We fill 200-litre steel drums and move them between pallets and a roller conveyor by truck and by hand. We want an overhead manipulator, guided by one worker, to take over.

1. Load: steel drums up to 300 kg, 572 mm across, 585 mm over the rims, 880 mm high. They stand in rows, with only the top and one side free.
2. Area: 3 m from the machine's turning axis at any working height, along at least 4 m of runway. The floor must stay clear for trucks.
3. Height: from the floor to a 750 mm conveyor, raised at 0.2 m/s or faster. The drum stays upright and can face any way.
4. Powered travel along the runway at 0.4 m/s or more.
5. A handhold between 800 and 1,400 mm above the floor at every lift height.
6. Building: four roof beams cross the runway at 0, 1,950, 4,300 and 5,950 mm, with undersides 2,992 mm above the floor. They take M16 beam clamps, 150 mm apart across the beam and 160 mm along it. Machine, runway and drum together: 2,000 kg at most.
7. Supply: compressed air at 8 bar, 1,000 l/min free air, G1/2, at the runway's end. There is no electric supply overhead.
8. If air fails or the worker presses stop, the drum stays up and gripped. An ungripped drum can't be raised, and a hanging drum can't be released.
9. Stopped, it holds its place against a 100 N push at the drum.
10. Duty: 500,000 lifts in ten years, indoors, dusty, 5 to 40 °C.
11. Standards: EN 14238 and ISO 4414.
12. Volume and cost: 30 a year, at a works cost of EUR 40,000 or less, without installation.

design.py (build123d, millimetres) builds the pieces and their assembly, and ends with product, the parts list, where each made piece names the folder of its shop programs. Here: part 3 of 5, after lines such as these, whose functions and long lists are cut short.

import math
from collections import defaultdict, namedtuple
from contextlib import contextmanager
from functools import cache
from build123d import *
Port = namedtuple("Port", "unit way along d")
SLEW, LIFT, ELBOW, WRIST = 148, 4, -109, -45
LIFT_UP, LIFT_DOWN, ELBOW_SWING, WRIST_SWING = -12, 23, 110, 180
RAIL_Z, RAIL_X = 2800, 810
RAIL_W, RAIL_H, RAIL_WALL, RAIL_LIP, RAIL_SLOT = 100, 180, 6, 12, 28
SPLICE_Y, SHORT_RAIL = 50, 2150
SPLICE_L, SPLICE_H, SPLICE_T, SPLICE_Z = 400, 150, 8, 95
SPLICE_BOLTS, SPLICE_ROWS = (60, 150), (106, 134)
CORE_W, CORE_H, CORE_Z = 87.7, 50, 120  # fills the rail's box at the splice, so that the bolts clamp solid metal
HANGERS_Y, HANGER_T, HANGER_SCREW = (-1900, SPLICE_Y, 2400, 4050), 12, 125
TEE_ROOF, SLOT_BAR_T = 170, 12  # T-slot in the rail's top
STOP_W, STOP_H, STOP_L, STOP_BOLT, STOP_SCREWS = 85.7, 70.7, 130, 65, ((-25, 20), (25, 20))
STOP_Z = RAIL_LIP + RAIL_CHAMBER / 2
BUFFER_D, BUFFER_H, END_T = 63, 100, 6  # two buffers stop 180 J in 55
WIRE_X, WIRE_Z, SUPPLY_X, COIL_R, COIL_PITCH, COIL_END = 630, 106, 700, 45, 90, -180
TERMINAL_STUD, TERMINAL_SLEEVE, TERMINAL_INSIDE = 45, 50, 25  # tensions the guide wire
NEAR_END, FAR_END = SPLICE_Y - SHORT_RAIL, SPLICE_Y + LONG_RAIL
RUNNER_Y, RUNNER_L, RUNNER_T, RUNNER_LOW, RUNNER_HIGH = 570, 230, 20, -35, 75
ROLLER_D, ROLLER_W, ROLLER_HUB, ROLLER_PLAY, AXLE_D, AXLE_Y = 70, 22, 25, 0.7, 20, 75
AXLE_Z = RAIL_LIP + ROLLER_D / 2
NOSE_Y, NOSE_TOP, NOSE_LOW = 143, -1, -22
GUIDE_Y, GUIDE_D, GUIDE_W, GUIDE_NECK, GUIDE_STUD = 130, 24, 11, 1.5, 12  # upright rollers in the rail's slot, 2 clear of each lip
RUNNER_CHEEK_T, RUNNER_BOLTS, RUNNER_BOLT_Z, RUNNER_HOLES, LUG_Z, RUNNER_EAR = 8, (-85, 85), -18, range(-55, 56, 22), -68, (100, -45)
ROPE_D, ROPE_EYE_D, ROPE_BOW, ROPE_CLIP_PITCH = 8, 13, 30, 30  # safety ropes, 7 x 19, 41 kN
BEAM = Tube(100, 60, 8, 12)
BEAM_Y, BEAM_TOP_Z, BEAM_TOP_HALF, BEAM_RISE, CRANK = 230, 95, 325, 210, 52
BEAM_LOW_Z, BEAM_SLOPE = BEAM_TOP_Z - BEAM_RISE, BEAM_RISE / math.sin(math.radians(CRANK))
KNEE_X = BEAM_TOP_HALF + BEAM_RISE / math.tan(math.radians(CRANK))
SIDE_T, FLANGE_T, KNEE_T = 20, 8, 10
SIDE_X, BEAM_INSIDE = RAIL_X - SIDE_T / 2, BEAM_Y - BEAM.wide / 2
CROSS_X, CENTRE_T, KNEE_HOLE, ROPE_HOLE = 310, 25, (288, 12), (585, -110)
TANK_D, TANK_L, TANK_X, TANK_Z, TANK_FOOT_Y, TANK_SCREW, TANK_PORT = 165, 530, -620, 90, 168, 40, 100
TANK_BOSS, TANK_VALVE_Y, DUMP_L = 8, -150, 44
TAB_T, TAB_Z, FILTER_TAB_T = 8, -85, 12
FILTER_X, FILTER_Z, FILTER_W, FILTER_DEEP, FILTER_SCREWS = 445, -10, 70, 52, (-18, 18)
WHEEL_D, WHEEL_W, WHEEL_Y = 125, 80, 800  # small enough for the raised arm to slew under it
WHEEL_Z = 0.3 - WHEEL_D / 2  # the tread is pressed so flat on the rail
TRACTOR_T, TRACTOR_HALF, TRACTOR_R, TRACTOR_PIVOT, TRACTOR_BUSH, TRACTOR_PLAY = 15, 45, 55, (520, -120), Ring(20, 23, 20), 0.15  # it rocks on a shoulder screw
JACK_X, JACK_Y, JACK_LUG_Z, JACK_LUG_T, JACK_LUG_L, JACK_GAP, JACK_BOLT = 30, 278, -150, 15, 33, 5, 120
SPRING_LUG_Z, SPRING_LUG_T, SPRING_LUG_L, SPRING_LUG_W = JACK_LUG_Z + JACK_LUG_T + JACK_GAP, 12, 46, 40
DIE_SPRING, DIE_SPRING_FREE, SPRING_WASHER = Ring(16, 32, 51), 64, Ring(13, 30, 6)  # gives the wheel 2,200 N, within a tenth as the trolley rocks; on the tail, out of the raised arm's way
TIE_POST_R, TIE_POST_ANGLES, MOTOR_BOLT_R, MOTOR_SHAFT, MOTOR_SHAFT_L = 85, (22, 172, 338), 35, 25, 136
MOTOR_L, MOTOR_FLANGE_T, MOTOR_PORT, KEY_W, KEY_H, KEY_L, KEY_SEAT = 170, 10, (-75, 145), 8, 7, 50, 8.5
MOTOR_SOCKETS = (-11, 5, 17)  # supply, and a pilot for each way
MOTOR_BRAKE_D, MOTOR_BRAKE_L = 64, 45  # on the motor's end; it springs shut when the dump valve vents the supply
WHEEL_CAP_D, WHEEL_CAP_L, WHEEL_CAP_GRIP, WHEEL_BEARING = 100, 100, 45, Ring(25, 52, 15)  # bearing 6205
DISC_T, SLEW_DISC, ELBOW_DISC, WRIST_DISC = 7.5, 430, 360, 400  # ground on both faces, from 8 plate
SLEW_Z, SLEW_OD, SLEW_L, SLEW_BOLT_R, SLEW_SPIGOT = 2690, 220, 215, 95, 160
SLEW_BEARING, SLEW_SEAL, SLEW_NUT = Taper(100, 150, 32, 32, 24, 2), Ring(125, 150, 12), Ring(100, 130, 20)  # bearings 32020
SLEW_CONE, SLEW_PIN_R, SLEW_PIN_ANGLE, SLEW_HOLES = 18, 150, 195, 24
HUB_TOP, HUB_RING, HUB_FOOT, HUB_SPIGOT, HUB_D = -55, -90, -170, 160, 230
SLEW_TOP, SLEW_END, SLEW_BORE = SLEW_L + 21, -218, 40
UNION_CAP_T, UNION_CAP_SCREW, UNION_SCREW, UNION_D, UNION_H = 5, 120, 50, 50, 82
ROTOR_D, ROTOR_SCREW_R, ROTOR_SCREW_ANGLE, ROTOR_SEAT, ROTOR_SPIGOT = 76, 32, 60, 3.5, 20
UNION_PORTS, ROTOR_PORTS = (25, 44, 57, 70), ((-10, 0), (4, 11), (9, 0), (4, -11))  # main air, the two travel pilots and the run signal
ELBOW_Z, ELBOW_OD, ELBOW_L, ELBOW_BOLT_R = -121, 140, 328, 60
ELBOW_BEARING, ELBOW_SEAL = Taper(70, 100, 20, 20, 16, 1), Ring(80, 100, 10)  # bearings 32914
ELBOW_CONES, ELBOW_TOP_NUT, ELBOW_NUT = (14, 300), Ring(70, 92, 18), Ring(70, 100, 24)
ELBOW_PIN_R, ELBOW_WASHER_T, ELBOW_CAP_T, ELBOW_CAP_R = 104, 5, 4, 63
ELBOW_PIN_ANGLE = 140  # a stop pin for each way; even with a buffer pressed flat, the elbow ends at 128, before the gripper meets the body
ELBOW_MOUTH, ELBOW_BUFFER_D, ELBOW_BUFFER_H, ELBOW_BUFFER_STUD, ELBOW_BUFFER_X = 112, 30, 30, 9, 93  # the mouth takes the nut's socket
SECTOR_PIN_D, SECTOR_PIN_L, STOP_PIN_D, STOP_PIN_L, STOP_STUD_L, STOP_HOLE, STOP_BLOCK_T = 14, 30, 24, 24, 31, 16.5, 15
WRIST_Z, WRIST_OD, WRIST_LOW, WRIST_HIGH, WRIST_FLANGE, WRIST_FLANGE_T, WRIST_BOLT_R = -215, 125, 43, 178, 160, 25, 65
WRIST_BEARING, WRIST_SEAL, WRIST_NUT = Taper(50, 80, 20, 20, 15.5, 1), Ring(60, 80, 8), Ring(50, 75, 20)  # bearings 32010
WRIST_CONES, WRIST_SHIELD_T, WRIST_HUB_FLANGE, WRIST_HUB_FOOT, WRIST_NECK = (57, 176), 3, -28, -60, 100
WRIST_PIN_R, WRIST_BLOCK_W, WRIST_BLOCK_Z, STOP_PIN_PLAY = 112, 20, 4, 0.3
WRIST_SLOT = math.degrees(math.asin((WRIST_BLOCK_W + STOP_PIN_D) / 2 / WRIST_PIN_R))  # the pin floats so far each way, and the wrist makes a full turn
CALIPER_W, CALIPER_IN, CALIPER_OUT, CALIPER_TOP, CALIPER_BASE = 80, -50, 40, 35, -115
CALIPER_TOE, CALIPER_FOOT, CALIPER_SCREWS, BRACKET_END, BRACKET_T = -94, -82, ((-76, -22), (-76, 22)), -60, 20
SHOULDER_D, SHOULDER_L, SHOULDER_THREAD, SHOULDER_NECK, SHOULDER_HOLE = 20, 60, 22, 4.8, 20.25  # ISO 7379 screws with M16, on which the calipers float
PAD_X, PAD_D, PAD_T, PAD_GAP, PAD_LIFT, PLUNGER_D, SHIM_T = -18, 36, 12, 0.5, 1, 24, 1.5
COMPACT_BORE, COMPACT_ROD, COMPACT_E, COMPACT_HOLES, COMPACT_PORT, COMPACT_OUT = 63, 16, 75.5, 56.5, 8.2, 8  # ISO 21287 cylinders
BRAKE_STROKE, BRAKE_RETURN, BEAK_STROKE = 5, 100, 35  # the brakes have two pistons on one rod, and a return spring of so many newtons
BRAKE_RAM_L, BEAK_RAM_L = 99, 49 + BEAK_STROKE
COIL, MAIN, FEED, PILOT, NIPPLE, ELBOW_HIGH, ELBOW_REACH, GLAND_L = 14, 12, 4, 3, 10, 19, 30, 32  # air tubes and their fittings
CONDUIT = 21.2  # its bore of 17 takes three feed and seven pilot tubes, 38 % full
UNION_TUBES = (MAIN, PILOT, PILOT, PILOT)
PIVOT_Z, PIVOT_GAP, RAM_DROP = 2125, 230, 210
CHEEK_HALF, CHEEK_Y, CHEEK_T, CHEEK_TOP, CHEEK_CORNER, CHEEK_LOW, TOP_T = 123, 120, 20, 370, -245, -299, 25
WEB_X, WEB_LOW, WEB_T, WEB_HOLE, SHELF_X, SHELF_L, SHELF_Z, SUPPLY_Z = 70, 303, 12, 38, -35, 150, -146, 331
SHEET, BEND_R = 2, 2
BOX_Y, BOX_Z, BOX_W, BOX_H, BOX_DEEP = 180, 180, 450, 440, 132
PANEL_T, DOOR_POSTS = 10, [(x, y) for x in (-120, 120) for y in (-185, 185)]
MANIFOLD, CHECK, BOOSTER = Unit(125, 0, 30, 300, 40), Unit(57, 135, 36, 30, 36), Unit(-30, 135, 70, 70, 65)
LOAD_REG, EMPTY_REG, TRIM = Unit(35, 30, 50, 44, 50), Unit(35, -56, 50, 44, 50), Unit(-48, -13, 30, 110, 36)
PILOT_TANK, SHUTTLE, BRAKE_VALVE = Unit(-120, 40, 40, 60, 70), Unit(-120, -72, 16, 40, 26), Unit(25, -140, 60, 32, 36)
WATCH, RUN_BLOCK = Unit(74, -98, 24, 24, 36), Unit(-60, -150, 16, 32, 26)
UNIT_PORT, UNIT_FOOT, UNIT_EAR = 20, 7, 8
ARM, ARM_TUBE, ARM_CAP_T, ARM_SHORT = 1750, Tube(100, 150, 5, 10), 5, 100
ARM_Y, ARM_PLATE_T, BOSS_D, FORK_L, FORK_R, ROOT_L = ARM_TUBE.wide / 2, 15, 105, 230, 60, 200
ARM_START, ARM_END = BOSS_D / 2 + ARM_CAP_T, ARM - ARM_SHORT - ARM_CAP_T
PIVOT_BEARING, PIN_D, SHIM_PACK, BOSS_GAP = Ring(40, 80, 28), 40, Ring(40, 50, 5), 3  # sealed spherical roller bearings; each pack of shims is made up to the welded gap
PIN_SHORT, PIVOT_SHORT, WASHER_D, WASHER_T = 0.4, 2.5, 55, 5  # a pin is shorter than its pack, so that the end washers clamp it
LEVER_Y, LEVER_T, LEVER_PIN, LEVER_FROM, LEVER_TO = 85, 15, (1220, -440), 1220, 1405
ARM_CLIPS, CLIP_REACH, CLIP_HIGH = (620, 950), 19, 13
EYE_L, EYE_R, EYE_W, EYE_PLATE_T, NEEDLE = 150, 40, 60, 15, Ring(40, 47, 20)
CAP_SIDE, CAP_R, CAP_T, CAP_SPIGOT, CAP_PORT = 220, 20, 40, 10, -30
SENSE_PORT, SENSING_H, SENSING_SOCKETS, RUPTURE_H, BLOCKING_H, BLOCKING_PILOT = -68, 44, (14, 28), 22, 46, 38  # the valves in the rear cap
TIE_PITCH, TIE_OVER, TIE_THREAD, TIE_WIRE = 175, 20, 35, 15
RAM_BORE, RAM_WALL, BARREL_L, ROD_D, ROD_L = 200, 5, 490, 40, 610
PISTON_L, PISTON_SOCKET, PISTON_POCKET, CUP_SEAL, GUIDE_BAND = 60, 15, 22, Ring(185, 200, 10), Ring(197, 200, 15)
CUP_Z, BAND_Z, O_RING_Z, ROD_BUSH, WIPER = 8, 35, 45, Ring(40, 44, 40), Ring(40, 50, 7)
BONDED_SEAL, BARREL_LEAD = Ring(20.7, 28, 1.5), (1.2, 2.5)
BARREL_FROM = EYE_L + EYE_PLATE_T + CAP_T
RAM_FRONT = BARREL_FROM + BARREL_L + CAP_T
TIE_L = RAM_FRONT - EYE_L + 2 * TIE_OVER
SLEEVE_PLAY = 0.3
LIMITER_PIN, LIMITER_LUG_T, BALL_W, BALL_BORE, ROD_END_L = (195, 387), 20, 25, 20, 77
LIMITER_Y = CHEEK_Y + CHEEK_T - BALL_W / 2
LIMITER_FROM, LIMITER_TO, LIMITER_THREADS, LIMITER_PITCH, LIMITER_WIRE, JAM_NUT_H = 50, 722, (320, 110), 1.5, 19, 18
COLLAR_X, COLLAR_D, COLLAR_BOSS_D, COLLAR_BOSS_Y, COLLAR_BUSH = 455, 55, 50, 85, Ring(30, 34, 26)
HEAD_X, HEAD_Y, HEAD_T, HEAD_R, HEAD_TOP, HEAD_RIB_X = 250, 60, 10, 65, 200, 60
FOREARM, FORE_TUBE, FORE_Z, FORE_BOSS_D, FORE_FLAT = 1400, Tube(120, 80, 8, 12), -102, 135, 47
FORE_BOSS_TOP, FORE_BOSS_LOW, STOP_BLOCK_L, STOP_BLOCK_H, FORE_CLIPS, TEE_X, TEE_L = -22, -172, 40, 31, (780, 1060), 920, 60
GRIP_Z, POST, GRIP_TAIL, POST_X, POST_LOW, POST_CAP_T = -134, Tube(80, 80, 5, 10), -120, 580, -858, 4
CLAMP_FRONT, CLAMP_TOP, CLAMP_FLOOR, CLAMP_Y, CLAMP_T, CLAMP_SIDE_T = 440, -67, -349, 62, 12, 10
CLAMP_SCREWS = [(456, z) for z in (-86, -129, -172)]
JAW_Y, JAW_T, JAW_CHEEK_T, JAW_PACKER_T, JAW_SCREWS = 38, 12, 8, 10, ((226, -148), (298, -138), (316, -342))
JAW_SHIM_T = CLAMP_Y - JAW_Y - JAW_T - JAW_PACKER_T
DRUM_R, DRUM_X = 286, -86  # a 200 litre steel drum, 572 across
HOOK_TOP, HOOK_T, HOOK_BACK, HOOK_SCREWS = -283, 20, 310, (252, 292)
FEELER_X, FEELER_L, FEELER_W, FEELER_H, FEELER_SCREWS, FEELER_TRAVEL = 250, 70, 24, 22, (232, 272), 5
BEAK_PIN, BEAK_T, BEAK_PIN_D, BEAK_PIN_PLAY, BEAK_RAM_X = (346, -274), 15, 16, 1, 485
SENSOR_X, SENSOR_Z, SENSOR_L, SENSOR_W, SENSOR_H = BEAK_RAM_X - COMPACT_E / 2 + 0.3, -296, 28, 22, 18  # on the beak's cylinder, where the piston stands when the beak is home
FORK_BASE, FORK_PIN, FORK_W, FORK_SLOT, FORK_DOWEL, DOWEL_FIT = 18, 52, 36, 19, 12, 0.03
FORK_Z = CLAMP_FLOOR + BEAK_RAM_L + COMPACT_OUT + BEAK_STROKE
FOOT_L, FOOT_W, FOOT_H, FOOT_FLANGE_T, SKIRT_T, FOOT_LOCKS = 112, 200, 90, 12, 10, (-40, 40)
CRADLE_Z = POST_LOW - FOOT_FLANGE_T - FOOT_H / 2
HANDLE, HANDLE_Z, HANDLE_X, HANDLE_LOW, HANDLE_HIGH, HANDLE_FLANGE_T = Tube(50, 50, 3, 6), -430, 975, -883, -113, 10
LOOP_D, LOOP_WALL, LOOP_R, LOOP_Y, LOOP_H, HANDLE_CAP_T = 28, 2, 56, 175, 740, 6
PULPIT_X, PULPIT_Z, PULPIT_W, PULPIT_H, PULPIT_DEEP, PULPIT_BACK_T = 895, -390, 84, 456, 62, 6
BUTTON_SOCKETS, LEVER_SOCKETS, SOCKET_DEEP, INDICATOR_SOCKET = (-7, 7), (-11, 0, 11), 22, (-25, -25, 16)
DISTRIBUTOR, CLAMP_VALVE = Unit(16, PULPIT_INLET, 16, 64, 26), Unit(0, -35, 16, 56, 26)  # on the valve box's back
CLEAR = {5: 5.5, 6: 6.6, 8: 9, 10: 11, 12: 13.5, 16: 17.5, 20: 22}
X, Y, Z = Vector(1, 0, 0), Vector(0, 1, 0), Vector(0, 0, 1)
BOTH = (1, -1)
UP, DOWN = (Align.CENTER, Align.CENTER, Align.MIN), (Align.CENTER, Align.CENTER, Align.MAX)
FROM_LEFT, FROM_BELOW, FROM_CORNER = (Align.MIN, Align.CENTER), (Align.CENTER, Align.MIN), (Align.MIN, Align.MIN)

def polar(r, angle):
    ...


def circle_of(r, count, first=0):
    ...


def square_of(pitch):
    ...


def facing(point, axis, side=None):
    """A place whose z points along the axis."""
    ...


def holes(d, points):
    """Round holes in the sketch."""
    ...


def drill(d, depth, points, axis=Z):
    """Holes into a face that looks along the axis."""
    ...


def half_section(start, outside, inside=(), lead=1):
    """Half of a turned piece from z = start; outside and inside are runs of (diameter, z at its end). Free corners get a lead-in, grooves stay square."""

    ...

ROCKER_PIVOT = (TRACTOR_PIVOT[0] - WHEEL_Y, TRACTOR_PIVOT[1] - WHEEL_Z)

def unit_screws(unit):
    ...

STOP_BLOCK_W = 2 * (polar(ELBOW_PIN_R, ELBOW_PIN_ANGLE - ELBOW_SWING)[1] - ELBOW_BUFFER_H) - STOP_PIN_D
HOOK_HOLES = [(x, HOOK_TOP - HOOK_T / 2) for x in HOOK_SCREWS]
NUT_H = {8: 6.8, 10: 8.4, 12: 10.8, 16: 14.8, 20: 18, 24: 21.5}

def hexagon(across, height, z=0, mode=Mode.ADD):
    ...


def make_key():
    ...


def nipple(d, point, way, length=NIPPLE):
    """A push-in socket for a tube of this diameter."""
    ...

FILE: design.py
@cache
def make_union_rotor():
    """Its flange is screwed on the spindle, and its spigot has a socket for each passage."""
    neck = SLEW_L + CENTRE_T + UNION_CAP_T - SLEW_TOP
    screws = [(x, y, 0) for x, y in circle_of(ROTOR_SCREW_R, 4, ROTOR_SCREW_ANGLE)]
    with BuildPart() as rotor:
        revolve(half_section(-neck - ROTOR_SPIGOT, [(SLEW_BORE - 0.1, -neck), (ROTOR_D, -0.1), (30, UNION_H - 5.1)], lead=0.5), axis=Axis.Z)
        drill(CLEAR[5], neck, screws)
        drill(9.5, neck - ROTOR_SEAT, screws)
        for d, (x, y) in zip(UNION_TUBES, ROTOR_PORTS):
            drill(d + 0.2, NIPPLE, [(x, y, -neck - ROTOR_SPIGOT)], -Z)
    return rotor.part


@cache
def make_motor_case():
    """Its flange lies on z = 0; the reversing valve hangs toward -y."""
    drop, along = MOTOR_PORT
    with BuildPart() as case:
        revolve(half_section(-4, [(40, 0), (86, MOTOR_FLANGE_T), (56, 100), (58, MOTOR_L), (MOTOR_BRAKE_D, MOTOR_L + MOTOR_BRAKE_L)]), axis=Axis.Z)
        drill(CLEAR[6], MOTOR_FLANGE_T, [(x, y, MOTOR_FLANGE_T) for x, y in circle_of(MOTOR_BOLT_R, 4, 45)])
        with Locations((0, drop - 15, along)):
            Box(30, -drop, 46, align=(Align.CENTER, Align.MIN, Align.CENTER))
        for d, offset in zip((MAIN, PILOT, PILOT), MOTOR_SOCKETS):
            nipple(d, (-15, drop, along + offset), -X)
        drill(32.1, 44, [(0, 0, -4)], -Z)
    return case.part


@cache
def make_motor_shaft():
    middle = -TRACTOR_HALF - TRACTOR_T
    with BuildPart() as shaft:
        revolve(half_section(-MOTOR_SHAFT_L, [(MOTOR_SHAFT, middle + WHEEL_W / 2), (32, 39.9)], lead=0.5), axis=Axis.Z)
        with Locations(facing((0, KEY_SEAT, middle), Y, Z)):
            add(make_key(), mode=Mode.SUBTRACT)
    return shaft.part


@cache
def make_drive_wheel():
    """About its middle; the long side of its hub reaches the bearing."""
    half, hub = WHEEL_W / 2, TRACTOR_HALF + TRACTOR_T
    with BuildPart() as wheel:
        revolve(half_section(-hub, [(31, -half), (WHEEL_D, half)], [(MOTOR_SHAFT, half)], 1), axis=Axis.Z)
        with Locations((0, 0, -hub)):
            Box(KEY_W, KEY_SEAT + KEY_H + 0.3, hub + half, align=(Align.CENTER, Align.MIN, Align.MIN), mode=Mode.SUBTRACT)
    return wheel.part


# The valves' sockets, and the tubes that run straight from one to another in the control box

STRAIGHT_LINES = [
    (Port(MANIFOLD, -X, CHECK.y, MAIN), Port(CHECK, X, 0, MAIN)),
    (Port(CHECK, -X, 0, MAIN), Port(BOOSTER, X, 0, MAIN)),
    *[(Port(MANIFOLD, -X, unit.y, FEED), Port(unit, X, 0, FEED)) for unit in (LOAD_REG, EMPTY_REG, WATCH, BRAKE_VALVE)],
    *[(Port(unit, -X, 0, PILOT), Port(TRIM, X, unit.y - TRIM.y, PILOT)) for unit in (LOAD_REG, EMPTY_REG)],
    (Port(TRIM, -X, LOAD_REG.y - TRIM.y, PILOT), Port(PILOT_TANK, X, LOAD_REG.y - PILOT_TANK.y, PILOT)),
    (Port(EMPTY_REG, -X, SHUTTLE.y - EMPTY_REG.y, PILOT), Port(SHUTTLE, X, 0, PILOT)),
]
PORTS = {
    "supply": Port(MANIFOLD, Z, 45, MAIN),
    "lift": Port(BOOSTER, -X, 0, MAIN),
    "booster pilot": Port(BOOSTER, Z, 0, PILOT),
    "raise pilot": Port(TRIM, Z, 40, PILOT),
    "lower pilot": Port(TRIM, Z, -40, PILOT),
    "held pressure": Port(PILOT_TANK, Z, -15, PILOT),
    "shuttle inlet": Port(SHUTTLE, Z, 12, PILOT),
    "shuttle outlet": Port(SHUTTLE, Z, -12, PILOT),
    "to handle": Port(WATCH, Z, 0, FEED),
    **{name: Port(RUN_BLOCK, Z, y, PILOT) for name, y in (("run", -10), ("run to cylinder", 0), ("run to tractor", 10))},
    "brake pilot": Port(BRAKE_VALVE, Z, 0, PILOT),
    **{f"{name} brake": Port(BRAKE_VALVE, -X, y, FEED) for name, y in (("slew", 10.5), ("elbow", 0), ("wrist", -10.5))},
    "from stop button": Port(DISTRIBUTOR, -X, 20, FEED),
    **{f"to {name}": Port(DISTRIBUTOR, Z, y, PILOT) for name, y in (("brake button", 25), ("control box", 15), ("clamp button", 5), ("travel lever", -15), ("lift lever", -25))},
    "to clamp valve": Port(DISTRIBUTOR, Z, -5, FEED),
    **{name: Port(CLAMP_VALVE, X, y, d) for name, y, d in (("clamp supply", 20, FEED), ("to indicator", 0, PILOT), ("open pilot", -20, PILOT))},
    **{name: Port(CLAMP_VALVE, -X, y, d) for name, y, d in (("shut pilot", 20, PILOT), ("beak open", 0, FEED), ("beak shut", -20, FEED))},
}


def port_root(port):
    return Vector(0, port.along, port.unit.high) if port.way == Z else Vector(port.way.X * port.unit.wide / 2, port.along, UNIT_PORT)


@cache
def make_valve(unit):
    """A valve on two feet, with a socket for each of its tubes; the regulators have a knob."""
    with BuildPart() as valve:
        Box(unit.wide, unit.long, unit.high, align=UP)
        Box(2 * UNIT_EAR, unit.long + 4 * UNIT_EAR, UNIT_FOOT, align=UP)
        drill(CLEAR[5], UNIT_FOOT, [(0, y - unit.y, UNIT_FOOT) for _, y in unit_screws(unit)])
        for port in [*PORTS.values(), *[end for line in STRAIGHT_LINES for end in line]]:
            if port.unit == unit:
                nipple(port.d, port_root(port), port.way)
        if unit in (LOAD_REG, EMPTY_REG):
            Cylinder(17, unit.high + 45, align=UP)
    return valve.part


def panel_valve(sockets, d=PILOT):
    """A valve behind a panel, with an M22 x 1 nose through it."""
    with BuildPart() as valve:
        Box(34, 34, 36, align=DOWN)
        Cylinder(11, 13, align=UP)
        for x in sockets:
            nipple(d, (x, -17, -SOCKET_DEEP), -Y)
    return valve.part


@cache
def make_button_valve():
    with BuildPart() as valve:
        add(panel_valve(BUTTON_SOCKETS))
        Cylinder(9, 19, align=UP)
    return valve.part


@cache
def make_lever_valve():
    with BuildPart() as valve:
        add(panel_valve(LEVER_SOCKETS))
        revolve(half_section(13, [(10, 22), (20, 62)], lead=2), axis=Axis.Z)
    return valve.part


@cache
def make_stop_valve():
    return panel_valve(BUTTON_SOCKETS, FEED)


@cache
def make_stop_button():
    """A mushroom head, screwed on the valve's nose."""
    with BuildPart() as button:
        revolve(half_section(0, [(30, 14), (22, 22), (40, 34)]), axis=Axis.Z)
        drill(22, 9, [(0, 0, 0)], -Z)
    return button.part


@cache
def make_beak_sensor():
    """Its tongue is clamped in the cylinder's groove, below z = 0; its sockets look to -x."""
    with BuildPart() as sensor:
        Box(SENSOR_L, SENSOR_W, SENSOR_H, align=UP)
        Box(SENSOR_L, 6, 2.7, align=DOWN)
        for s in BOTH:
            nipple(PILOT, (-SENSOR_L / 2, s * SENSOR_W / 4, SENSOR_H - 7), -X)
    return sensor.part


@cache
def make_load_indicator():
    with BuildPart() as indicator:
        with BuildSketch():
            RectangleRounded(HANDLE.deep, 70, 4)
        extrude(amount=32)
        Cylinder(3, HANDLE_CAP_T, align=DOWN)
        nipple(PILOT, INDICATOR_SOCKET, -X)
    return indicator.part


@cache
def make_feeler_valve():
    """Hangs under the rim hook; the drum's wall presses its plunger."""
    middle = -FEELER_H / 2
    with BuildPart() as valve:
        Box(FEELER_L, FEELER_W, FEELER_H, align=DOWN)
        with Locations(facing((0, 0, middle), -X)):
            Cylinder(5, FEELER_X - DRUM_X - DRUM_R + FEELER_TRAVEL, align=UP)
        for s in BOTH:
            nipple(PILOT, (FEELER_L / 2, s * FEELER_W / 4, middle), X)
        drill(CLEAR[5], FEELER_H, [(x - FEELER_X, 0, 0) for x in FEELER_SCREWS])
    return valve.part


@cache
def make_gland():
    with BuildPart() as gland:
        revolve(half_section(-10, [(25, 0), (29, GLAND_L)]), axis=Axis.Z)
        hexagon(32, 8)
        drill(CONDUIT + 0.4, GLAND_L + 10, [(0, 0, GLAND_L)])
    return gland.part

@cache
def make_grommet(d, t):
    """For a hole of diameter d, in a plate that lies from z = 0 to t."""
    with BuildPart() as grommet:
        revolve(half_section(-2, [(d + 4, 0), (d, t), (d + 4, t + 2)], [(d - 4, t + 2)], 0.5), axis=Axis.Z)
    return grommet.part


@cache
def make_wire_terminal():
    with BuildPart() as terminal:
        revolve(half_section(-TERMINAL_SLEEVE, [(9, 0), (8, TERMINAL_STUD)], lead=0.6), axis=Axis.Z)
        drill(5.2, TERMINAL_SLEEVE - 8, [(0, 0, -TERMINAL_SLEEVE)], -Z)
    return terminal.part


@cache
def make_rope_clip():
    """Two strands run along z, one over the other; its nuts look to +y."""
    with BuildPart() as clip:
        with Locations((0, 2, 0)):
            Box(30, 24, 16)
        for s in BOTH:
            with Locations(facing((s * 8, 14, 0), Y)):
                Cylinder(5.5, 5, align=UP)
                Cylinder(3, 9, align=UP)
        drill(ROPE_D + 0.2, 16, [(0, s * (ROPE_D / 2 + 0.2), 8) for s in BOTH])
    return clip.part


def conduit_ring(length):
    """The conduit runs along y; the screw is at +x."""
    with BuildPart() as ring:
        with BuildSketch(Plane.XZ):
            Rectangle(CLIP_REACH + 6, 2, align=FROM_CORNER)
            with Locations((0, CLIP_HIGH)):
                Circle(CLIP_HIGH)
            holes(CONDUIT + 0.2, [(0, CLIP_HIGH)])
        extrude(amount=length / 2, both=True)
        drill(5.3, 2, [(CLIP_REACH, 0, 2)])
    return ring.part


@cache
def make_conduit_clip():
    return conduit_ring(12)


@cache
def make_conduit_tee():
    """Two tubes leave the conduit through its branch, at -x."""
    with BuildPart() as tee:
        add(conduit_ring(TEE_L))
        with Locations(facing((-CONDUIT / 2 - 0.2, 0, CLIP_HIGH), -X)):
            Cylinder(9, 14, align=UP)
        drill(FEED + 0.2, 16, [(-CONDUIT / 2 - 14.2, s * FEED, CLIP_HIGH) for s in BOTH], -X)
    return tee.part


# Where each copy stands, and how it gets there

places, bodies, joins, order = defaultdict(list), defaultdict(list), [], []
benches = [order]
OUTWARD = [Y, -Y]


class Link:
    """A body of the machine, or a station on one, with the frame in which its pieces are placed."""

    def __init__(self, body, frame):
        self.body, self.frame = body, frame

    def station(self, place, body=None):
        return Link(body or self.body, self.frame * place)

    def point(self, *local):
        return list((self.frame * Pos(*local)).position)

    def way(self, local):
        return list((self.frame * Pos(local)).position - self.frame.position)

    def via(self, x, y, z, heading):
        """A point on a hose."""
        return [self.body, self.point(x, y, z), self.way(Vector(heading).normalized())]

    def place(self, piece, spot):
        places[piece].append(self.frame * spot)
        bodies[self.body].append(f"{piece}-{len(places[piece])}")
        return bodies[self.body][-1]

    def fit(self, piece, spots, way=None, travel=60, path=None, **joined):
        """Places a copy at each spot. It comes from the way given, or along its own z; joined names the rows of copies that hold it."""
        spots = spots if isinstance(spots, list) else [spots]
        ways = way if isinstance(way, list) else [way or Plane(spot).z_dir for spot in spots]
        copies = [self.place(piece, spot) for spot in spots]
        for copy, one_way in zip(copies, ways):
            self.bring([copy], one_way, travel, path)
        for how, rows in joined.items():
            for row in rows:
                joins.extend([copies[k % len(copies)], row[k % len(row)], how] for k in range(max(len(copies), len(row))))
        return copies

    def fit_unit(self, piece, inner, inner_piece, spot, way=None, travel=60, stroke=0):
        """A bought unit whose inner part belongs to another link."""
        copies = [self.place(piece, spot), Link(inner.body, self.frame).place(inner_piece, spot * Pos(0, 0, stroke))]
        self.bring(copies, way or Plane(spot).z_dir, travel)
        return copies

    def bring(self, copies, way=Z, travel=60, path=None, **more):
        moves = {"path": [self.way(move) for move in path]} if path else {"from": self.way(way), "travel": travel}
        benches[-1].append({"put": copies, **moves, **more})

    def screw(self, kind, d, length, points, axis=Z):
        return self.fit(f"{kind} M{d}x{length}", [facing(p, axis) for p in points], travel=length + 5)

    def bolt(self, kind, d, length, points, axis, grip, nut_travel=None):
        """Through bolts with self-locking nuts."""
        self.screw(kind, d, length, points, axis)
        self.fit(f"Lock nut M{d}", [facing(Vector(p) - axis * grip, -axis) for p in points], travel=nut_travel or length - grip + 5)


@contextmanager
def aside(name):
    """What is fitted inside is first built on a bench of its own."""
    benches.append([])
    yield [f"@{name}"]
    order.append({"group": name, "steps": benches.pop()})


def upright(y, x=0, z=0):
    """For a piece drawn in x and z; it reaches from y toward -y."""
    return facing((x, y, z), -Y)


def both_sides(inside, t, x=0, z=0):
    return [upright(inside + t, x, z), upright(-inside, x, z)]


def outward(y, x=0, z=0):
    return [facing((x, s * y, z), s * Y) for s in BOTH]


def across(x, y=0, z=0, s=1):
    """For a piece drawn in y and z; it reaches from x toward s * x."""
    return facing((x, y, z), s * X, s * Y)


def level(points, z):
    return [(x, y, z) for x, y in points]


def arm_end(lift, x, z=0):
    """A point of an arm, as seen from the body."""
    return (Rot(0, lift, 0) * Pos(x, 0, z)).position


def ram_line(lift):
    return arm_end(lift, *LEVER_PIN) + Z * (PIVOT_GAP + RAM_DROP)


def limiter_line(lift):
    return arm_end(lift, COLLAR_X) - Vector(LIMITER_PIN[0], 0, LIMITER_PIN[1])


def dip(line):
    return math.degrees(math.atan2(-line.Z, line.X))


# Heights count from the hall's floor. The machine hangs clear of it, and the assembly's zero lies under the gripper's foot.
hall = Pos(0, 0, -(PIVOT_Z + arm_end(LIFT, ARM).Z + ELBOW_Z + WRIST_Z + GRIP_Z + CRADLE_Z - FOOT_H / 2))
runway = Link("runway", hall * Pos(0, 0, RAIL_Z))
trolley = runway.station(Pos(), "trolley")
tractor = trolley.station(across(-RAIL_X, WHEEL_Y, WHEEL_Z), "tractor")
jack = trolley.station(Pos(-RAIL_X - JACK_X, JACK_Y, 0))
wheel = tractor.station(Pos(), "drive wheel")
slew_head = Link("trolley", hall * Pos(0, 0, SLEW_Z))
slew_hub = slew_head.station(Rot(0, 0, SLEW), "body")
body = slew_hub.station(Pos(0, 0, PIVOT_Z - SLEW_Z))
box = body.station(upright(-BOX_Y, 0, BOX_Z))
panel = box.station(Pos(0, 0, SHEET + PANEL_T))
upper_arm = body.station(Pos(0, 0, PIVOT_GAP) * Rot(0, LIFT, 0), "upper arm")
lower_arm = body.station(Rot(0, LIFT, 0), "lower arm")
barrel = body.station(Pos(0, 0, -RAM_DROP) * Rot(0, dip(ram_line(LIFT)), 0), "barrel")
piston = barrel.station(Pos(ram_line(LIFT).length, 0, 0), "piston")
limiter = body.station(Pos(LIMITER_PIN[0], LIMITER_Y, LIMITER_PIN[1]) * Rot(0, dip(limiter_line(LIFT)), 0), "limiter")
collar = limiter.station(Pos(limiter_line(LIFT).length, 0, 0), "collar")
head = body.station(Pos(arm_end(LIFT, ARM)), "head")
elbow_head = head.station(Pos(HEAD_X, 0, ELBOW_Z))
forearm = elbow_head.station(Rot(0, 0, ELBOW), "forearm")
wrist_head = forearm.station(Pos(FOREARM, 0, WRIST_Z))
wrist_hub = wrist_head.station(Rot(0, 0, WRIST), "gripper")
wrist_pin = wrist_hub.station(Pos(), "wrist stop pin")
gripper = wrist_hub.station(Pos(0, 0, GRIP_Z))
beak = gripper.station(Pos(BEAK_PIN[0], 0, BEAK_PIN[1]), "beak")
beak_rod = gripper.station(Pos(BEAK_RAM_X, 0, FORK_Z), "beak rod")
pulpit = gripper.station(facing((PULPIT_X, -HANDLE.wide / 2 - PULPIT_BACK_T - PULPIT_DEEP, PULPIT_Z), Y, -X))
board = pulpit.station(facing((0, 0, PULPIT_DEEP), -Z, -X))
brackets = {
    "slew": slew_hub.station(Rot(0, 0, 180) * Pos(SLEW_DISC / 2, 0, -DISC_T / 2)),
    "elbow": forearm.station(Rot(0, 0, 180) * Pos(ELBOW_DISC / 2, 0, -DISC_T / 2)),
    "wrist": wrist_head.station(Pos(WRIST_DISC / 2, 0, -DISC_T / 2) * Rot(180, 0, 0)),
}
calipers = {name: bracket.station(Pos(), f"{name} caliper") for name, bracket in brackets.items()}
PORT_SIDE = {"slew": Y, "elbow": -Y, "wrist": -Y}
plungers = {name: caliper.station(Pos(PAD_X, 0, CALIPER_BASE - BRAKE_RAM_L), f"{name} plunger") for name, caliper in calipers.items()}
ROPE_EYES = (Vector(RUNNER_EAR), Vector(ROPE_HOLE[0] - RUNNER_Y, ROPE_HOLE[1]))
ROPE_MIDDLE, ROPE_RUN, ROPE_SIDES = (ROPE_EYES[0] + ROPE_EYES[1]) / 2, (ROPE_EYES[1] - ROPE_EYES[0]).normalized(), (Z, -Z, Z, Z)
runners = [trolley.station(across(x * RAIL_X, y * RUNNER_Y, s=y)) for x in BOTH for y in BOTH]


def hang_runway():
    for x in (RAIL_X, -RAIL_X):
        with aside(f"rail at {x}") as line:
            runway.fit("Long rail", upright(FAR_END, x))
            for y in HANGERS_Y[:0:-1]:
                runway.fit("Slot bar", Pos(x, y, TEE_ROOF - SLOT_BAR_T), -Y, y - SPLICE_Y + 200)
            runway.fit("Splice core", upright(SPLICE_Y, x, CORE_Z), -Y, SPLICE_L / 2 + 20)
            runway.fit("Short rail", upright(SPLICE_Y, x), -Y, SPLICE_L / 2 + 20)
            runway.fit("Slot bar", Pos(x, HANGERS_Y[0], TEE_ROOF - SLOT_BAR_T), -Y, HANGERS_Y[0] - NEAR_END + 200)
            runway.fit("Splice plate", [across(x + s * RAIL_W / 2, SPLICE_Y, SPLICE_Z, s) for s in BOTH])
            heads = [(x + RAIL_W / 2 + SPLICE_T, SPLICE_Y + s * y, z) for s in BOTH for y in SPLICE_BOLTS for z in SPLICE_ROWS]
            runway.bolt("Hex bolt", 10, 130, heads, X, RAIL_W + 2 * SPLICE_T)
            runway.fit("Hanger plate", [Pos(x, y, RAIL_H) for y in HANGERS_Y])
            runway.screw("Hex bolt", 12, 35, [(x, y + s * HANGER_SCREW, RAIL_H + HANGER_T) for y in HANGERS_Y for s in BOTH])
        runway.bring(line, -Z)


def close_runway():
    for x, plate in ((RAIL_X, "Wire arm"), (-RAIL_X, "End plate")):
        for y, s in ((NEAR_END, -1), (FAR_END, 1)):
            with aside(f"stop at {x}, {y}") as stop:
                runway.fit("End stop", facing((x, y, STOP_Z), -s * Y, s * X))
                runway.fit("Buffer", facing((x, y - s * STOP_L, STOP_Z), -s * Y))
            runway.bring(stop, s * Y, STOP_L + 60)
            runway.bolt("Hex bolt", 12, 120, [(x + RAIL_W / 2, y - s * STOP_BOLT, STOP_Z)], X, RAIL_W)
            runway.fit(plate, upright(y + max(s, 0) * END_T, x, RAIL_H / 2), s * Y)
            runway.screw("Cap screw", 8, 20, [(x + dx, y + s * END_T, STOP_Z + dz) for dx, dz in STOP_SCREWS], s * Y)
    for y, s in ((NEAR_END, -1), (FAR_END, 1)):
        arm = runway.station(facing((WIRE_X, y, WIRE_Z), s * Y))
        with aside(f"wire terminal at {y}") as terminal:
            arm.fit("Wire terminal", Pos(0, 0, -TERMINAL_INSIDE))
            arm.fit("Nut M8", facing((0, 0, 0), -Z), Z)
        arm.bring(terminal, -Z, 30)
        arm.fit("Nut M8", Pos(0, 0, END_T), travel=25)
    runway.fit("Shut-off valve", facing((SUPPLY_X, FAR_END + END_T, WIRE_Z), Y, X))
    runway.fit("Pipe nut G1/2", upright(FAR_END, SUPPLY_X, WIRE_Z))


def weld_trolley():
    halves = [trolley.station(Rot(0, 0, turn)) for turn in (0, 180)]
    beams_y, slope = [BEAM_Y, -BEAM_Y], Vector(polar(1, -CRANK)[0], 0, polar(1, -CRANK)[1])
    centre = trolley.fit("Centre plate", Pos(0, 0, SLEW_Z + SLEW_L - RAIL_Z))
    crosses = trolley.fit("Cross tube", [across(s * CROSS_X, -BEAM_INSIDE, BEAM_TOP_Z) for s in BOTH], [X, -X], weld=[centre])
    tops = trolley.fit("Beam top", [upright(y, -BEAM_TOP_HALF, BEAM_TOP_Z) for y in beams_y], OUTWARD, weld=[centre, crosses, crosses[::-1]])
    for half, s, cross in zip(halves, BOTH, crosses):
        slopes = half.fit("Beam slope", [facing((BEAM_TOP_HALF, y, BEAM_TOP_Z), -Y, slope) for y in beams_y], OUTWARD, 100, weld=[tops[::s], [cross]])
        ends = half.fit("Beam end", [upright(y, KNEE_X, BEAM_LOW_Z) for y in beams_y], X, weld=[slopes])
        half.fit("Knee gusset", [upright(y + KNEE_T / 2) for y in beams_y], -Z, weld=[tops[::s], slopes])
        side = trolley.fit("Side plate", across(s * RAIL_X - SIDE_T / 2), s * X, weld=[ends])
        flanges = [facing((SIDE_X, 0, z), Z, -X) for z in (BEAM_LOW_Z + BEAM.deep / 2, BEAM_LOW_Z - BEAM.deep / 2 - FLANGE_T)]
        half.fit("Flange plate", flanges, [Z, -Z], weld=[side, ends, ends[::-1]])
        if s > 0:
            trolley.fit("Filter tab", facing((FILTER_X, -BEAM_INSIDE, FILTER_Z), Y), weld=[slopes[1:]])
        else:
            trolley.fit("Tank tab", [Pos(TANK_X, y * TANK_FOOT_Y, TAB_Z) for y in BOTH], weld=[ends[::-1]])
            trolley.fit("Jack lug", facing((-RAIL_X - (SIDE_T + JACK_LUG_L) / 2, JACK_Y, JACK_LUG_Z), Z, -X), -X, weld=[side])


def fit_runner(runner, number):
    half = RUNNER_T / 2
    with aside(f"runner {number}") as unit:
        runner.fit("Runner body", Pos(0, 0, -half))
        runner.fit("Guide roller", [facing((s * GUIDE_Y, NOSE_TOP, 0), Y) for s in BOTH], travel=GUIDE_STUD + 5)
        runner.fit("Runner axle", [Pos(s * AXLE_Y, AXLE_Z) for s in BOTH], travel=80)
        for piece, z in (("Roller", half), ("Circlip 20", half + ROLLER_HUB + ROLLER_PLAY + 0.05)):
            runner.fit(piece, [facing((x * AXLE_Y, AXLE_Z, s * z), s * Z) for x in BOTH for s in BOTH])
        runner.fit("Runner cheek", [Pos(0, 0, half), Pos(0, 0, -half - RUNNER_CHEEK_T)], [Z, -Z])
        runner.bolt("Hex bolt", 8, 50, [(x, RUNNER_BOLT_Z, half + RUNNER_CHEEK_T) for x in RUNNER_BOLTS], Z, RUNNER_T + 2 * RUNNER_CHEEK_T)
    runner.bring(unit, Y, 100)
    runner.bolt("Hex bolt", 20, 65, [(0, LUG_Z, -half - RUNNER_CHEEK_T)], -Z, SIDE_T + 2 * RUNNER_CHEEK_T)
    runner.fit("Rope clip", [facing(ROPE_MIDDLE + ROPE_SIDES[number] * ROPE_BOW + ROPE_RUN * s * ROPE_CLIP_PITCH / 2, ROPE_RUN, -Z) for s in BOTH], ROPE_SIDES[number])


def fit_tractor():
    outside, pivot = TRACTOR_HALF + TRACTOR_T, Vector(*ROCKER_PIVOT, -SIDE_T / 2)
    posts, flange = [polar(TIE_POST_R, angle) for angle in TIE_POST_ANGLES], circle_of(MOTOR_BOLT_R, 4, 45)
    with aside("rocker") as rocker:
        plate = tractor.fit("Tractor plate", Pos(0, 0, -outside))
        boss = tractor.fit("Tractor boss", facing(pivot - Z * TRACTOR_PLAY, -Z), weld=[plate])
        tractor.fit("Spring lug", facing((JACK_Y - WHEEL_Y, SPRING_LUG_Z - WHEEL_Z, SPRING_LUG_L / 2 - outside), Y, -Z), weld=[plate])
        inset = SHOULDER_L / 2 - TRACTOR_PLAY - TRACTOR_BUSH.width
        tractor.fit("Tractor bush", [facing(pivot + Z * (s * inset - SHOULDER_L / 2), s * Z) for s in BOTH], travel=25, press=[boss])
    with aside("tractor") as unit:
        tractor.fit("Motor plate", Pos(0, 0, TRACTOR_HALF))
        tractor.fit_unit("Tractor motor", wheel, "Tractor motor shaft", Pos(0, 0, outside), travel=150)
        tractor.screw("Cap screw", 6, 20, level(flange, outside + MOTOR_FLANGE_T))
        wheel.fit("Wheel key", facing((0, KEY_SEAT, 0), Y, Z), travel=20)
        wheel.fit("Drive wheel", Pos(), -Z, 130)
        tractor.fit("Tie post", [Pos(*p) for p in level(posts, -TRACTOR_HALF)], -Z, 100)
        tractor.bring(rocker, -Z)
        for s in BOTH:
            tractor.screw("Cap screw", 8, 30, level(posts, s * outside), s * Z)
        tractor.fit_unit("Wheel bearing outer ring", wheel, "Wheel bearing inner ring", facing((0, 0, -outside), -Z))
        tractor.fit("Wheel cap", facing((0, 0, -outside), -Z))
        tractor.screw("Cap screw", 6, 55, level(flange, -outside - WHEEL_CAP_GRIP), -Z)
    tractor.bring(unit, -Z, 320)
    tractor.station(Pos(), "trolley").fit("Shoulder screw", facing(pivot, -Z), travel=SHOULDER_L + SHOULDER_THREAD + 5)
    jack.screw("Hex bolt", 12, JACK_BOLT, [(0, 0, JACK_LUG_Z)], -Z)
    z = SPRING_LUG_Z + SPRING_LUG_T
    for piece, high in (("Tractor spring", DIE_SPRING.width), ("Spring washer", SPRING_WASHER.width), ("Nut M12", NUT_H[12]), ("Thin nut M12", 0)):
        jack.fit(piece, Pos(0, 0, z), travel=JACK_LUG_Z + JACK_BOLT + 5 - z)
        z += high


def fit_bearings(housing, spindle, bearing, code, low, high, seat):
    """Two taper roller bearings back to back; low and high are the backs of their cones."""
    for spot in (facing((0, 0, low + bearing.width), -Z), Pos(0, 0, high - bearing.width)):
        cup, _ = housing.fit_unit(f"Bearing {code} cup", spindle, f"Bearing {code} cone", spot, travel=2 * bearing.width + 20)
        joins.append([cup, seat[0], "press"])


def fit_disc_pin(link, piece, d, spot, play=0):
    link.station(spot).fit(piece, Pos(), -Z, 40)
    link.station(spot).fit(f"Lock nut M{d}", Pos(0, 0, DISC_T + play), travel=25)


def fit_slew():
    plate = SLEW_L + CENTRE_T
    with aside("slew unit") as unit:
        housing = slew_head.fit("Slew housing", Pos())
        fit_bearings(slew_head, slew_hub, SLEW_BEARING, 32020, SLEW_CONE, SLEW_L, housing)
        slew_head.fit("Slew seal", Pos(), -Z, press=[housing])
        slew_head.fit("Slew disc", Pos(0, 0, -DISC_T), -Z)
        slew_head.screw("Cap screw", 8, 20, level(circle_of(SLEW_BOLT_R, 6), -DISC_T), -Z)
        fit_disc_pin(slew_head, "Sector pin", 8, Pos(*polar(SLEW_PIN_R, SLEW_PIN_ANGLE), -DISC_T))
        slew_hub.fit("Slew spindle", Pos(), -Z, 270)
        slew_hub.fit("Shaft nut M100", Pos(0, 0, SLEW_L))
    slew_head.bring(unit, -Z, 320)
    slew_head.screw("Cap screw", 16, 55, level(circle_of(SLEW_BOLT_R, 8, 22.5), plate))
    slew_head.fit("Union cap", Pos(0, 0, plate))
    slew_head.screw("Cap screw", 6, 20, [(0, s * UNION_CAP_SCREW, plate + UNION_CAP_T) for s in BOTH])
    slew_head.bring([link.place(piece, Pos(0, 0, plate + UNION_CAP_T)) for link, piece in ((slew_head, "Rotary union"), (slew_hub, "Rotary union rotor"))])
    slew_hub.screw("Cap screw", 5, 12, level(circle_of(ROTOR_SCREW_R, 4, ROTOR_SCREW_ANGLE), SLEW_TOP + ROTOR_SEAT))
    slew_head.screw("Cap screw", 5, 10, [(0, s * UNION_SCREW, plate + UNION_CAP_T + 5) for s in BOTH])


def build_trolley():
    with aside("trolley") as unit:
        weld_trolley()
        fit_slew()
        for number, runner in enumerate(runners):
            fit_runner(runner, number)
        fit_tractor()
        trolley.fit("Grommet 20x10", [upright(KNEE_T / 2 - BEAM_Y, s * KNEE_HOLE[0], KNEE_HOLE[1]) for s in BOTH], travel=20)
        trolley.fit("Reservoir", Pos(TANK_X, 0, TANK_Z), travel=250)
        trolley.screw("Cap screw", 8, 16, [(TANK_X + x * TANK_SCREW, y * TANK_FOOT_Y, TAB_Z) for x in BOTH for y in BOTH], -Z)
        trolley.fit("Dump valve", facing((TANK_X, TANK_L / 2 + TANK_BOSS, TANK_Z), Y), travel=20)
        trolley.fit("Filter regulator", facing((FILTER_X, FILTER_TAB_T - BEAM_INSIDE, FILTER_Z), Y, -X))
        trolley.screw("Cap screw", 8, 60, [(FILTER_X + x, FILTER_TAB_T + FILTER_DEEP - BEAM_INSIDE, FILTER_Z) for x in FILTER_SCREWS], Y)
    trolley.bring(unit, -Y, WHEEL_Y + WHEEL_D - NEAR_END)


def weld_bracket(name, hub):
    reach = {"slew": SLEW_DISC, "elbow": ELBOW_DISC, "wrist": WRIST_DISC}[name] / 2
    brackets[name].fit(f"{name.title()} brake bracket", Pos(-reach, 0, CALIPER_FOOT + SHIM_T), X, weld=[hub])


def fit_brake(name):
    caliper, plunger, foot = calipers[name], plungers[name], CALIPER_BASE - BRAKE_RAM_L
    jaw, side = DISC_T / 2 + PAD_GAP + PAD_T, PORT_SIDE[name]
    with aside(f"{name} brake") as unit:
        caliper.fit("Caliper", Pos())
        with aside(f"{name} brake cylinder") as cylinder:
            caliper.fit_unit("Brake cylinder", plunger, "Brake cylinder rod", facing((PAD_X, 0, foot), Z, Z.cross(side)))
            plunger.fit("Brake plunger", Pos(0, 0, BRAKE_RAM_L + COMPACT_OUT), travel=20)
            caliper.fit("Flow fitting", facing((PAD_X, side.Y * COMPACT_E / 2, foot + COMPACT_PORT), side), travel=20)
            caliper.fit("Silencer G1/8", facing((PAD_X, side.Y * COMPACT_E / 2, CALIPER_BASE - COMPACT_PORT), side), travel=20)
        caliper.bring(cylinder, -Z, 120)
        caliper.screw("Cap screw", 6, 110, [(PAD_X + x, y, foot) for x, y in square_of(COMPACT_HOLES)], -Z)
        plunger.fit("Brake pad", Pos(0, 0, -DISC_T / 2 - PAD_LIFT - PAD_T - foot), path=[Z * 8, -X * 90])
        caliper.fit("Brake pad", facing((PAD_X, 0, jaw), -Z), -X, 90)
        caliper.screw("Cap screw", 6, 25, [(PAD_X, 0, CALIPER_TOP)])
    caliper.bring(unit, X, 110)
    brackets[name].fit("Caliper shim", Pos(0, 0, CALIPER_FOOT), Y, CALIPER_W + 10)
    brackets[name].fit("Caliper spring", [facing(p, -Z) for p in level(CALIPER_SCREWS, CALIPER_BASE)], travel=20)
    brackets[name].fit("Shoulder screw", [facing(p, -Z) for p in level(CALIPER_SCREWS, CALIPER_FOOT + SHIM_T)], travel=SHOULDER_L + SHOULDER_THREAD + 5)


def hang_body():
    foot = HUB_FOOT - TOP_T
    with aside("body") as unit:
        top = body.fit("Top plate", Pos(0, 0, CHEEK_TOP))
        hub = slew_hub.fit("Body hub", Pos(), weld=[top])
        weld_bracket("slew", hub)
        cheeks = body.fit("Cheek", both_sides(CHEEK_Y, CHEEK_T), OUTWARD, weld=[top])
        body.fit("Body web", across(WEB_X, 0, (CHEEK_TOP + WEB_LOW) / 2), travel=80, weld=[top, cheeks])
        body.fit("Body shelf", Pos(SHELF_X, 0, SHELF_Z), -X, 200, weld=[cheeks])
        body.fit("Limiter lug", upright(CHEEK_Y + CHEEK_T + LIMITER_LUG_T), Y, weld=[cheeks[:1]])
        body.fit("Grommet 38x12", across(WEB_X, 0, SUPPLY_Z), travel=20)
    body.bring(unit, -Z, 200)
    slew_hub.fit("Shaft nut M100", facing((0, 0, foot), -Z), path=[-Z * 30, -X * 220])
    fit_brake("slew")


def fit_pivot_bearings(boss_link, pin_link, boss, spacer, half, z=0):
    """Two bearings in a boss with a spacer between their inner rings, and a pack of shims outside each."""
    axle, inside = boss_link.station(facing((0, 0, z), Y)), half - SHIM_PACK.width - PIVOT_BEARING.width
    pack = axle.station(Pos(), pin_link.body)
    for s in BOTH:
        if s < 0:
            pack.fit(spacer, Pos(0, 0, -inside), -Z, 2 * half)
        ring, _ = axle.fit_unit("Pivot bearing outer ring", pack, "Pivot bearing inner ring", facing((0, 0, s * inside), s * Z))
        joins.append([ring, boss[0], "press"])
    pack.fit("Shim pack", [facing((0, 0, s * (half - SHIM_PACK.width)), s * Z) for s in BOTH])


def fit_pin(link, pin, half, x=0, z=0):
    link.fit(pin, facing((x, 0, z), Y), travel=2 * half + 20)
    link.fit("End washer", outward(half, x, z))
    for s in BOTH:
        link.screw("Button screw", 10, 25, [(x, s * (half + WASHER_T), z)], s * Y)


def weld_arm(arm, tube_name, root_name):
    tube = arm.fit(tube_name, upright(0, ARM_START))
    cap = arm.fit("Arm cap", [across(ARM_START, s=-1), across(ARM_END)], weld=[tube])
    boss = arm.fit("Arm boss", facing((0, 0, 0), Y), -X, weld=[cap[:1]])
    arm.fit(root_name, both_sides(ARM_Y, ARM_PLATE_T), OUTWARD, weld=[tube, boss])
    arm.fit("Fork plate", both_sides(ARM_Y, ARM_PLATE_T, ARM), OUTWARD, weld=[tube])
    return tube, boss


def fit_clip(link, point, axis, side, piece="Conduit clip"):
    spot = facing(point, axis, side)
    link.fit(piece, spot, travel=20)
    link.station(spot).screw("Button screw", 5, 10, [(CLIP_REACH, 0, 2)])


def fit_arms():
    with aside("upper arm") as unit:
        tube, boss = weld_arm(upper_arm, "Upper tube", "Root plate")
        pads = upper_arm.fit("Lever pad", both_sides(ARM_Y, LEVER_Y - ARM_Y, (LEVER_FROM + LEVER_TO) / 2), OUTWARD, weld=[tube])
        upper_arm.fit("Lever plate", both_sides(LEVER_Y, LEVER_T), OUTWARD, weld=[pads])
        fit_pivot_bearings(upper_arm, body, boss, "Arm spacer", CHEEK_Y)
    body.bring(unit, X, 220)
    fit_pin(body, "Body pin", CHEEK_Y + CHEEK_T, z=PIVOT_GAP)
    with aside("lower arm") as unit:
        tube, boss = weld_arm(lower_arm, "Lower tube", "Tail plate")
        collar_boss = lower_arm.fit("Collar boss", facing((COLLAR_X, 0, 0), Y), travel=180, weld=[tube])
        lower_arm.fit("Collar bush", outward(COLLAR_BOSS_Y, COLLAR_X), press=[collar_boss])
        fit_pivot_bearings(lower_arm, body, boss, "Arm spacer", CHEEK_Y)
    lower_arm.bring(unit, path=[X * 480, -Z * 400])
    fit_pin(body, "Body pin", CHEEK_Y + CHEEK_T)
    for x in ARM_CLIPS:
        fit_clip(lower_arm, (x, -ARM_Y, 0), -Y, Z)


def fit_head():
    low, high = ELBOW_CONES
    with aside("head") as unit:
        housing = elbow_head.fit("Elbow housing", Pos())
        ribs = head.fit("Head rib", [Pos(0, 0, z) for z in (-HEAD_R, HEAD_TOP - HEAD_T)], -X, weld=[housing])
        plates = head.fit("Head plate", both_sides(HEAD_Y, HEAD_T), OUTWARD, weld=[housing, ribs, ribs[::-1]])
        head.fit("Head back", across(HEAD_T - HEAD_R, 0, PIVOT_GAP / 2, -1), weld=[plates])
        for z, arm in ((0, lower_arm), (PIVOT_GAP, upper_arm)):
            boss = head.fit("Head boss", facing((0, 0, z), Y), travel=160, weld=[plates])
            fit_pivot_bearings(head, arm, boss, "Head spacer", ARM_Y, z)
        fit_bearings(elbow_head, forearm, ELBOW_BEARING, 32914, low, high, housing)
        elbow_head.fit("Elbow seal", Pos(), -Z, press=[housing])
        elbow_head.fit("Elbow disc", Pos(0, 0, -DISC_T), -Z)
        elbow_head.screw("Cap screw", 8, 20, level(circle_of(ELBOW_BOLT_R, 6, 30), -DISC_T), -Z)
        for s in BOTH:
            fit_disc_pin(elbow_head, "Stop pin", 16, Pos(*polar(ELBOW_PIN_R, s * ELBOW_PIN_ANGLE), -DISC_T))
        forearm.fit("Elbow spindle", Pos(), -Z, 350)
        forearm.fit("Shaft nut M70", Pos(0, 0, high))
        elbow_head.fit("Elbow cap", Pos(0, 0, ELBOW_L))
        elbow_head.screw("Button screw", 5, 12, level(circle_of(ELBOW_CAP_R, 3), ELBOW_L + ELBOW_CAP_T))
    head.bring(unit, X, 160)
    for arm in (upper_arm, lower_arm):
        fit_pin(arm, "Head pin", ARM_Y + ARM_PLATE_T, ARM)


def fit_eye(link, pin_link, side):
    eye = link.fit("Cylinder eye", facing((0, 0, 0), -Y, side), -side, 50)
    for spot in outward(EYE_W / 2 - NEEDLE.width - 0.5):
        cup, _ = link.fit_unit("Needle bearing cup", pin_link, "Needle bearing needles", spot)
        joins.append([cup, eye[0], "press"])


def fit_cylinder():
    rear, rod_foot = EYE_L + EYE_PLATE_T, -EYE_L - ROD_L
    ties = square_of(TIE_PITCH)
    crown = piston.station(across(rod_foot + PISTON_SOCKET - PISTON_L))
    with aside("piston") as inside:
        crown.fit("Piston", Pos())
        crown.fit("Piston seal", facing((0, 0, CUP_Z + CUP_SEAL.width + 0.1), -Z))
        benches[-1].append({"put": [crown.place("Guide band", Pos(0, 0, BAND_Z))], "in_place": "wound"})
        piston.fit("Piston rod", across(rod_foot))
        crown.fit("Bonded seal", facing((0, 0, PISTON_POCKET), -Z), travel=30)
        crown.screw("Cap screw", 20, 55, [(0, 0, PISTON_POCKET - BONDED_SEAL.width)], -Z)
    for name, spot in (("Rear cap", facing((rear, 0, 0), X, Z)), ("Front cap", facing((RAM_FRONT, 0, 0), -X, Z))):
        end = barrel.station(spot)
        with aside(name):
            cap = end.fit(name, Pos())
            end.fit("Cap O-ring", Pos(0, 0, O_RING_Z))
            port = facing((CAP_PORT, CAP_SIDE / 2, CAP_T / 2), Y, X)
            if name == "Rear cap":
                end.fit("Load sensing valve", Pos(SENSE_PORT - CAP_PORT, 0, 0) * port, travel=20)
                end.fit("Rupture valve", port, travel=20)
                end.fit("Blocking valve", port * Pos(0, 0, RUPTURE_H), travel=20)
            else:
                end.fit("Silencer G1/2", port, travel=20)
                end.fit("Rod bush", Pos(0, 0, CAP_T + CAP_SPIGOT - ROD_BUSH.width), press=[cap])
                end.fit("Rod wiper", facing((0, 0, WIPER.width), -Z), press=[cap])
    with aside("cylinder") as unit:
        barrel.fit("Eye plate", across(EYE_L))
        fit_eye(barrel, body, X)
        barrel.screw("Cap screw", 20, 50, [(rear, 0, 0)], X)
        barrel.bring(["@Rear cap"], X)
        barrel.fit("Barrel", across(BARREL_FROM))
        barrel.bring(inside, X, BARREL_L)
        barrel.bring(["@Front cap"], X, ROD_L)
        barrel.fit("Tie rod", [across(EYE_L - TIE_OVER, y, z) for y, z in ties], travel=TIE_L + 10)
        barrel.fit("Nut M16", [across(x, y, z, s) for x, s in ((EYE_L, -1), (RAM_FRONT, 1)) for y, z in ties], travel=25)
        piston.fit("Stud M20x70", across(35 - EYE_L))
        fit_eye(piston, upper_arm, -X)
    barrel.bring(unit, -Z, 250)
    body.fit("Rear sleeve", outward(EYE_W / 2 + SLEEVE_PLAY, 0, -RAM_DROP), -Z, 130)
    fit_pin(body, "Body pin", CHEEK_Y + CHEEK_T, z=-RAM_DROP)
    upper_arm.fit("Front sleeve", outward(EYE_W / 2 + SLEEVE_PLAY, *LEVER_PIN), -Z, 110)
    fit_pin(upper_arm, "Lever pin", LEVER_Y + LEVER_T, *LEVER_PIN)

def fit_limiter():
    up, down, dome = limiter_line(LIFT_UP).length - COLLAR_D / 2, limiter_line(LIFT_DOWN).length + COLLAR_D / 2, LIMITER_TO - 22
    with aside("limiter") as unit:
        limiter.fit("Limiter rod", across(LIMITER_FROM))
        collar.fit("Limiter collar", facing((0, 0, 0), Y, Z), X, 280)
        for x, s in ((up, -1), (down, 1), (up - JAM_NUT_H, -1), (down + JAM_NUT_H, 1), (ROD_END_L + JAM_NUT_H, -1), (dome - JAM_NUT_H, 1)):
            limiter.fit("Jam nut M20", facing((x, 0, 0), s * X, Z), travel=x if s < 0 else LIMITER_TO - x + 10)
        limiter.fit("Dome nut M20", facing((dome, 0, 0), X, Z))
        limiter.fit_unit("Rod end", body, "Rod end ball", facing((0, 0, 0), -X, Z))
    limiter.bring(unit, Y, 260, turn={"at": collar.point(0, 0, 0), "axis": collar.way(Y), "angle": 15})
    collar.fit("Circlip 30", upright(-LIMITER_Y - COLLAR_BOSS_Y - 2.25), travel=20)
    lug = body.station(facing((LIMITER_PIN[0], LIMITER_Y - BALL_W / 2, LIMITER_PIN[1]), Y))
    lug.fit("Limiter pin", Pos(), -Z)
    lug.fit("End washer", Pos(0, 0, BALL_W + LIMITER_LUG_T))
    lug.screw("Button screw", 10, 20, [(0, 0, BALL_W + LIMITER_LUG_T + WASHER_T)])


def fit_forearm():
    top = FORE_Z + FORE_TUBE.deep / 2
    with aside("forearm") as unit:
        tube = forearm.fit("Forearm tube", upright(0, FORE_FLAT, FORE_Z))
        boss = forearm.fit("Forearm boss", Pos(), -X, weld=[tube])
        housing = wrist_head.fit("Wrist housing", Rot(0, 0, 180), X, weld=[tube])
        forearm.fit("Stop block", upright(STOP_BLOCK_W / 2, ELBOW_BUFFER_X, top + STOP_BLOCK_H / 2), Z, weld=[tube])
        wrist_head.fit("Wrist stop", across(-polar(WRIST_PIN_R, WRIST_SLOT)[0] - STOP_BLOCK_T / 2), -Z, weld=[tube])
        weld_bracket("elbow", boss)
        weld_bracket("wrist", housing)
        fit_bearings(wrist_head, wrist_hub, WRIST_BEARING, 32010, *WRIST_CONES, housing)
        wrist_head.fit("Wrist seal", Pos(0, 0, WRIST_LOW), -Z, press=[housing])
        for x in FORE_CLIPS:
            fit_clip(forearm, (x, 0, top), Z, Y)
        fit_clip(forearm, (TEE_X, 0, top), Z, Y, "Conduit tee")
        forearm.fit("Elbow buffer", outward(STOP_BLOCK_W / 2, ELBOW_BUFFER_X, top + STOP_BLOCK_H / 2), travel=15)
    forearm.bring(unit, -Z, 200)
    forearm.fit("Elbow washer", facing((0, 0, FORE_BOSS_LOW), -Z))
    forearm.fit("Clamp nut M70", facing((0, 0, FORE_BOSS_LOW - ELBOW_WASHER_T), -Z))
    fit_brake("elbow")


def build_jaw():
    outside = JAW_Y + JAW_T
    with aside("jaw") as unit:
        cylinder = gripper.fit_unit("Beak cylinder", beak_rod, "Beak cylinder rod", Pos(BEAK_RAM_X, 0, CLAMP_FLOOR) * Rot(0, 0, 180), stroke=BEAK_STROKE)
        gripper.fit("Beak sensor", facing((SENSOR_X, 0, SENSOR_Z), -X, Z), travel=15, clamp=[cylinder[:1]])
        fork = beak_rod.fit("Beak fork", Pos())
        beak_rod.screw("Cap screw", 10, 30, [(0, 0, FORK_BASE)])
        lever = beak.fit("Beak", upright(BEAK_T / 2), Z)
        beak.fit("Beak bush", upright(BEAK_T / 2), press=[lever])
        beak_rod.fit("Fork dowel", upright(FORK_W / 2, 0, FORK_PIN), press=[fork])
        gripper.fit("Beak pin", upright(0, *BEAK_PIN), travel=80)
        gripper.fit("Beak sleeve", outward(BEAK_T / 2 + SLEEVE_PLAY, *BEAK_PIN))
        gripper.fit("Jaw frame", both_sides(JAW_Y, JAW_T), OUTWARD)
        gripper.fit("Circlip 16", outward(outside + BEAK_PIN_PLAY + 0.05, *BEAK_PIN), travel=20)
        gripper.fit("Rim hook", Pos(0, 0, HOOK_TOP - HOOK_T), -Z, 100)
        gripper.fit("Feeler valve", Pos(FEELER_X, 0, HOOK_TOP - HOOK_T), -Z, 100)
        gripper.screw("Cap screw", 5, 30, [(x, 0, HOOK_TOP - HOOK_T - FEELER_H) for x in FEELER_SCREWS], -Z)
        gripper.fit("Jaw cheek", both_sides(outside, JAW_CHEEK_T), OUTWARD)
        for s in BOTH:
            gripper.screw("Cap screw", 6, 16, [(x, s * (outside + JAW_CHEEK_T), z) for x, z in JAW_SCREWS], s * Y)
            gripper.screw("Cap screw", 10, 40, [(x, s * (outside + JAW_CHEEK_T), z) for x, z in HOOK_HOLES], s * Y)
        gripper.fit("Jaw packer", both_sides(outside, JAW_PACKER_T), OUTWARD)
        gripper.fit("Jaw shim", both_sides(outside + JAW_PACKER_T, JAW_SHIM_T), OUTWARD)
    gripper.bring(unit, -X, 120)
    for s in BOTH:
        gripper.screw("Button screw", 10, 35, [(x, s * (CLAMP_Y + CLAMP_SIDE_T), z) for x, z in CLAMP_SCREWS], s * Y)
    gripper.screw("Cap screw", 8, 25, [(BEAK_RAM_X + x, y, CLAMP_FLOOR - CLAMP_T) for x, y in square_of(COMPACT_HOLES)], -Z)
    gripper.fit("Flow fitting", [facing((BEAK_RAM_X, COMPACT_E / 2, CLAMP_FLOOR + z), Y) for z in (COMPACT_PORT, BEAK_RAM_L - COMPACT_PORT)])
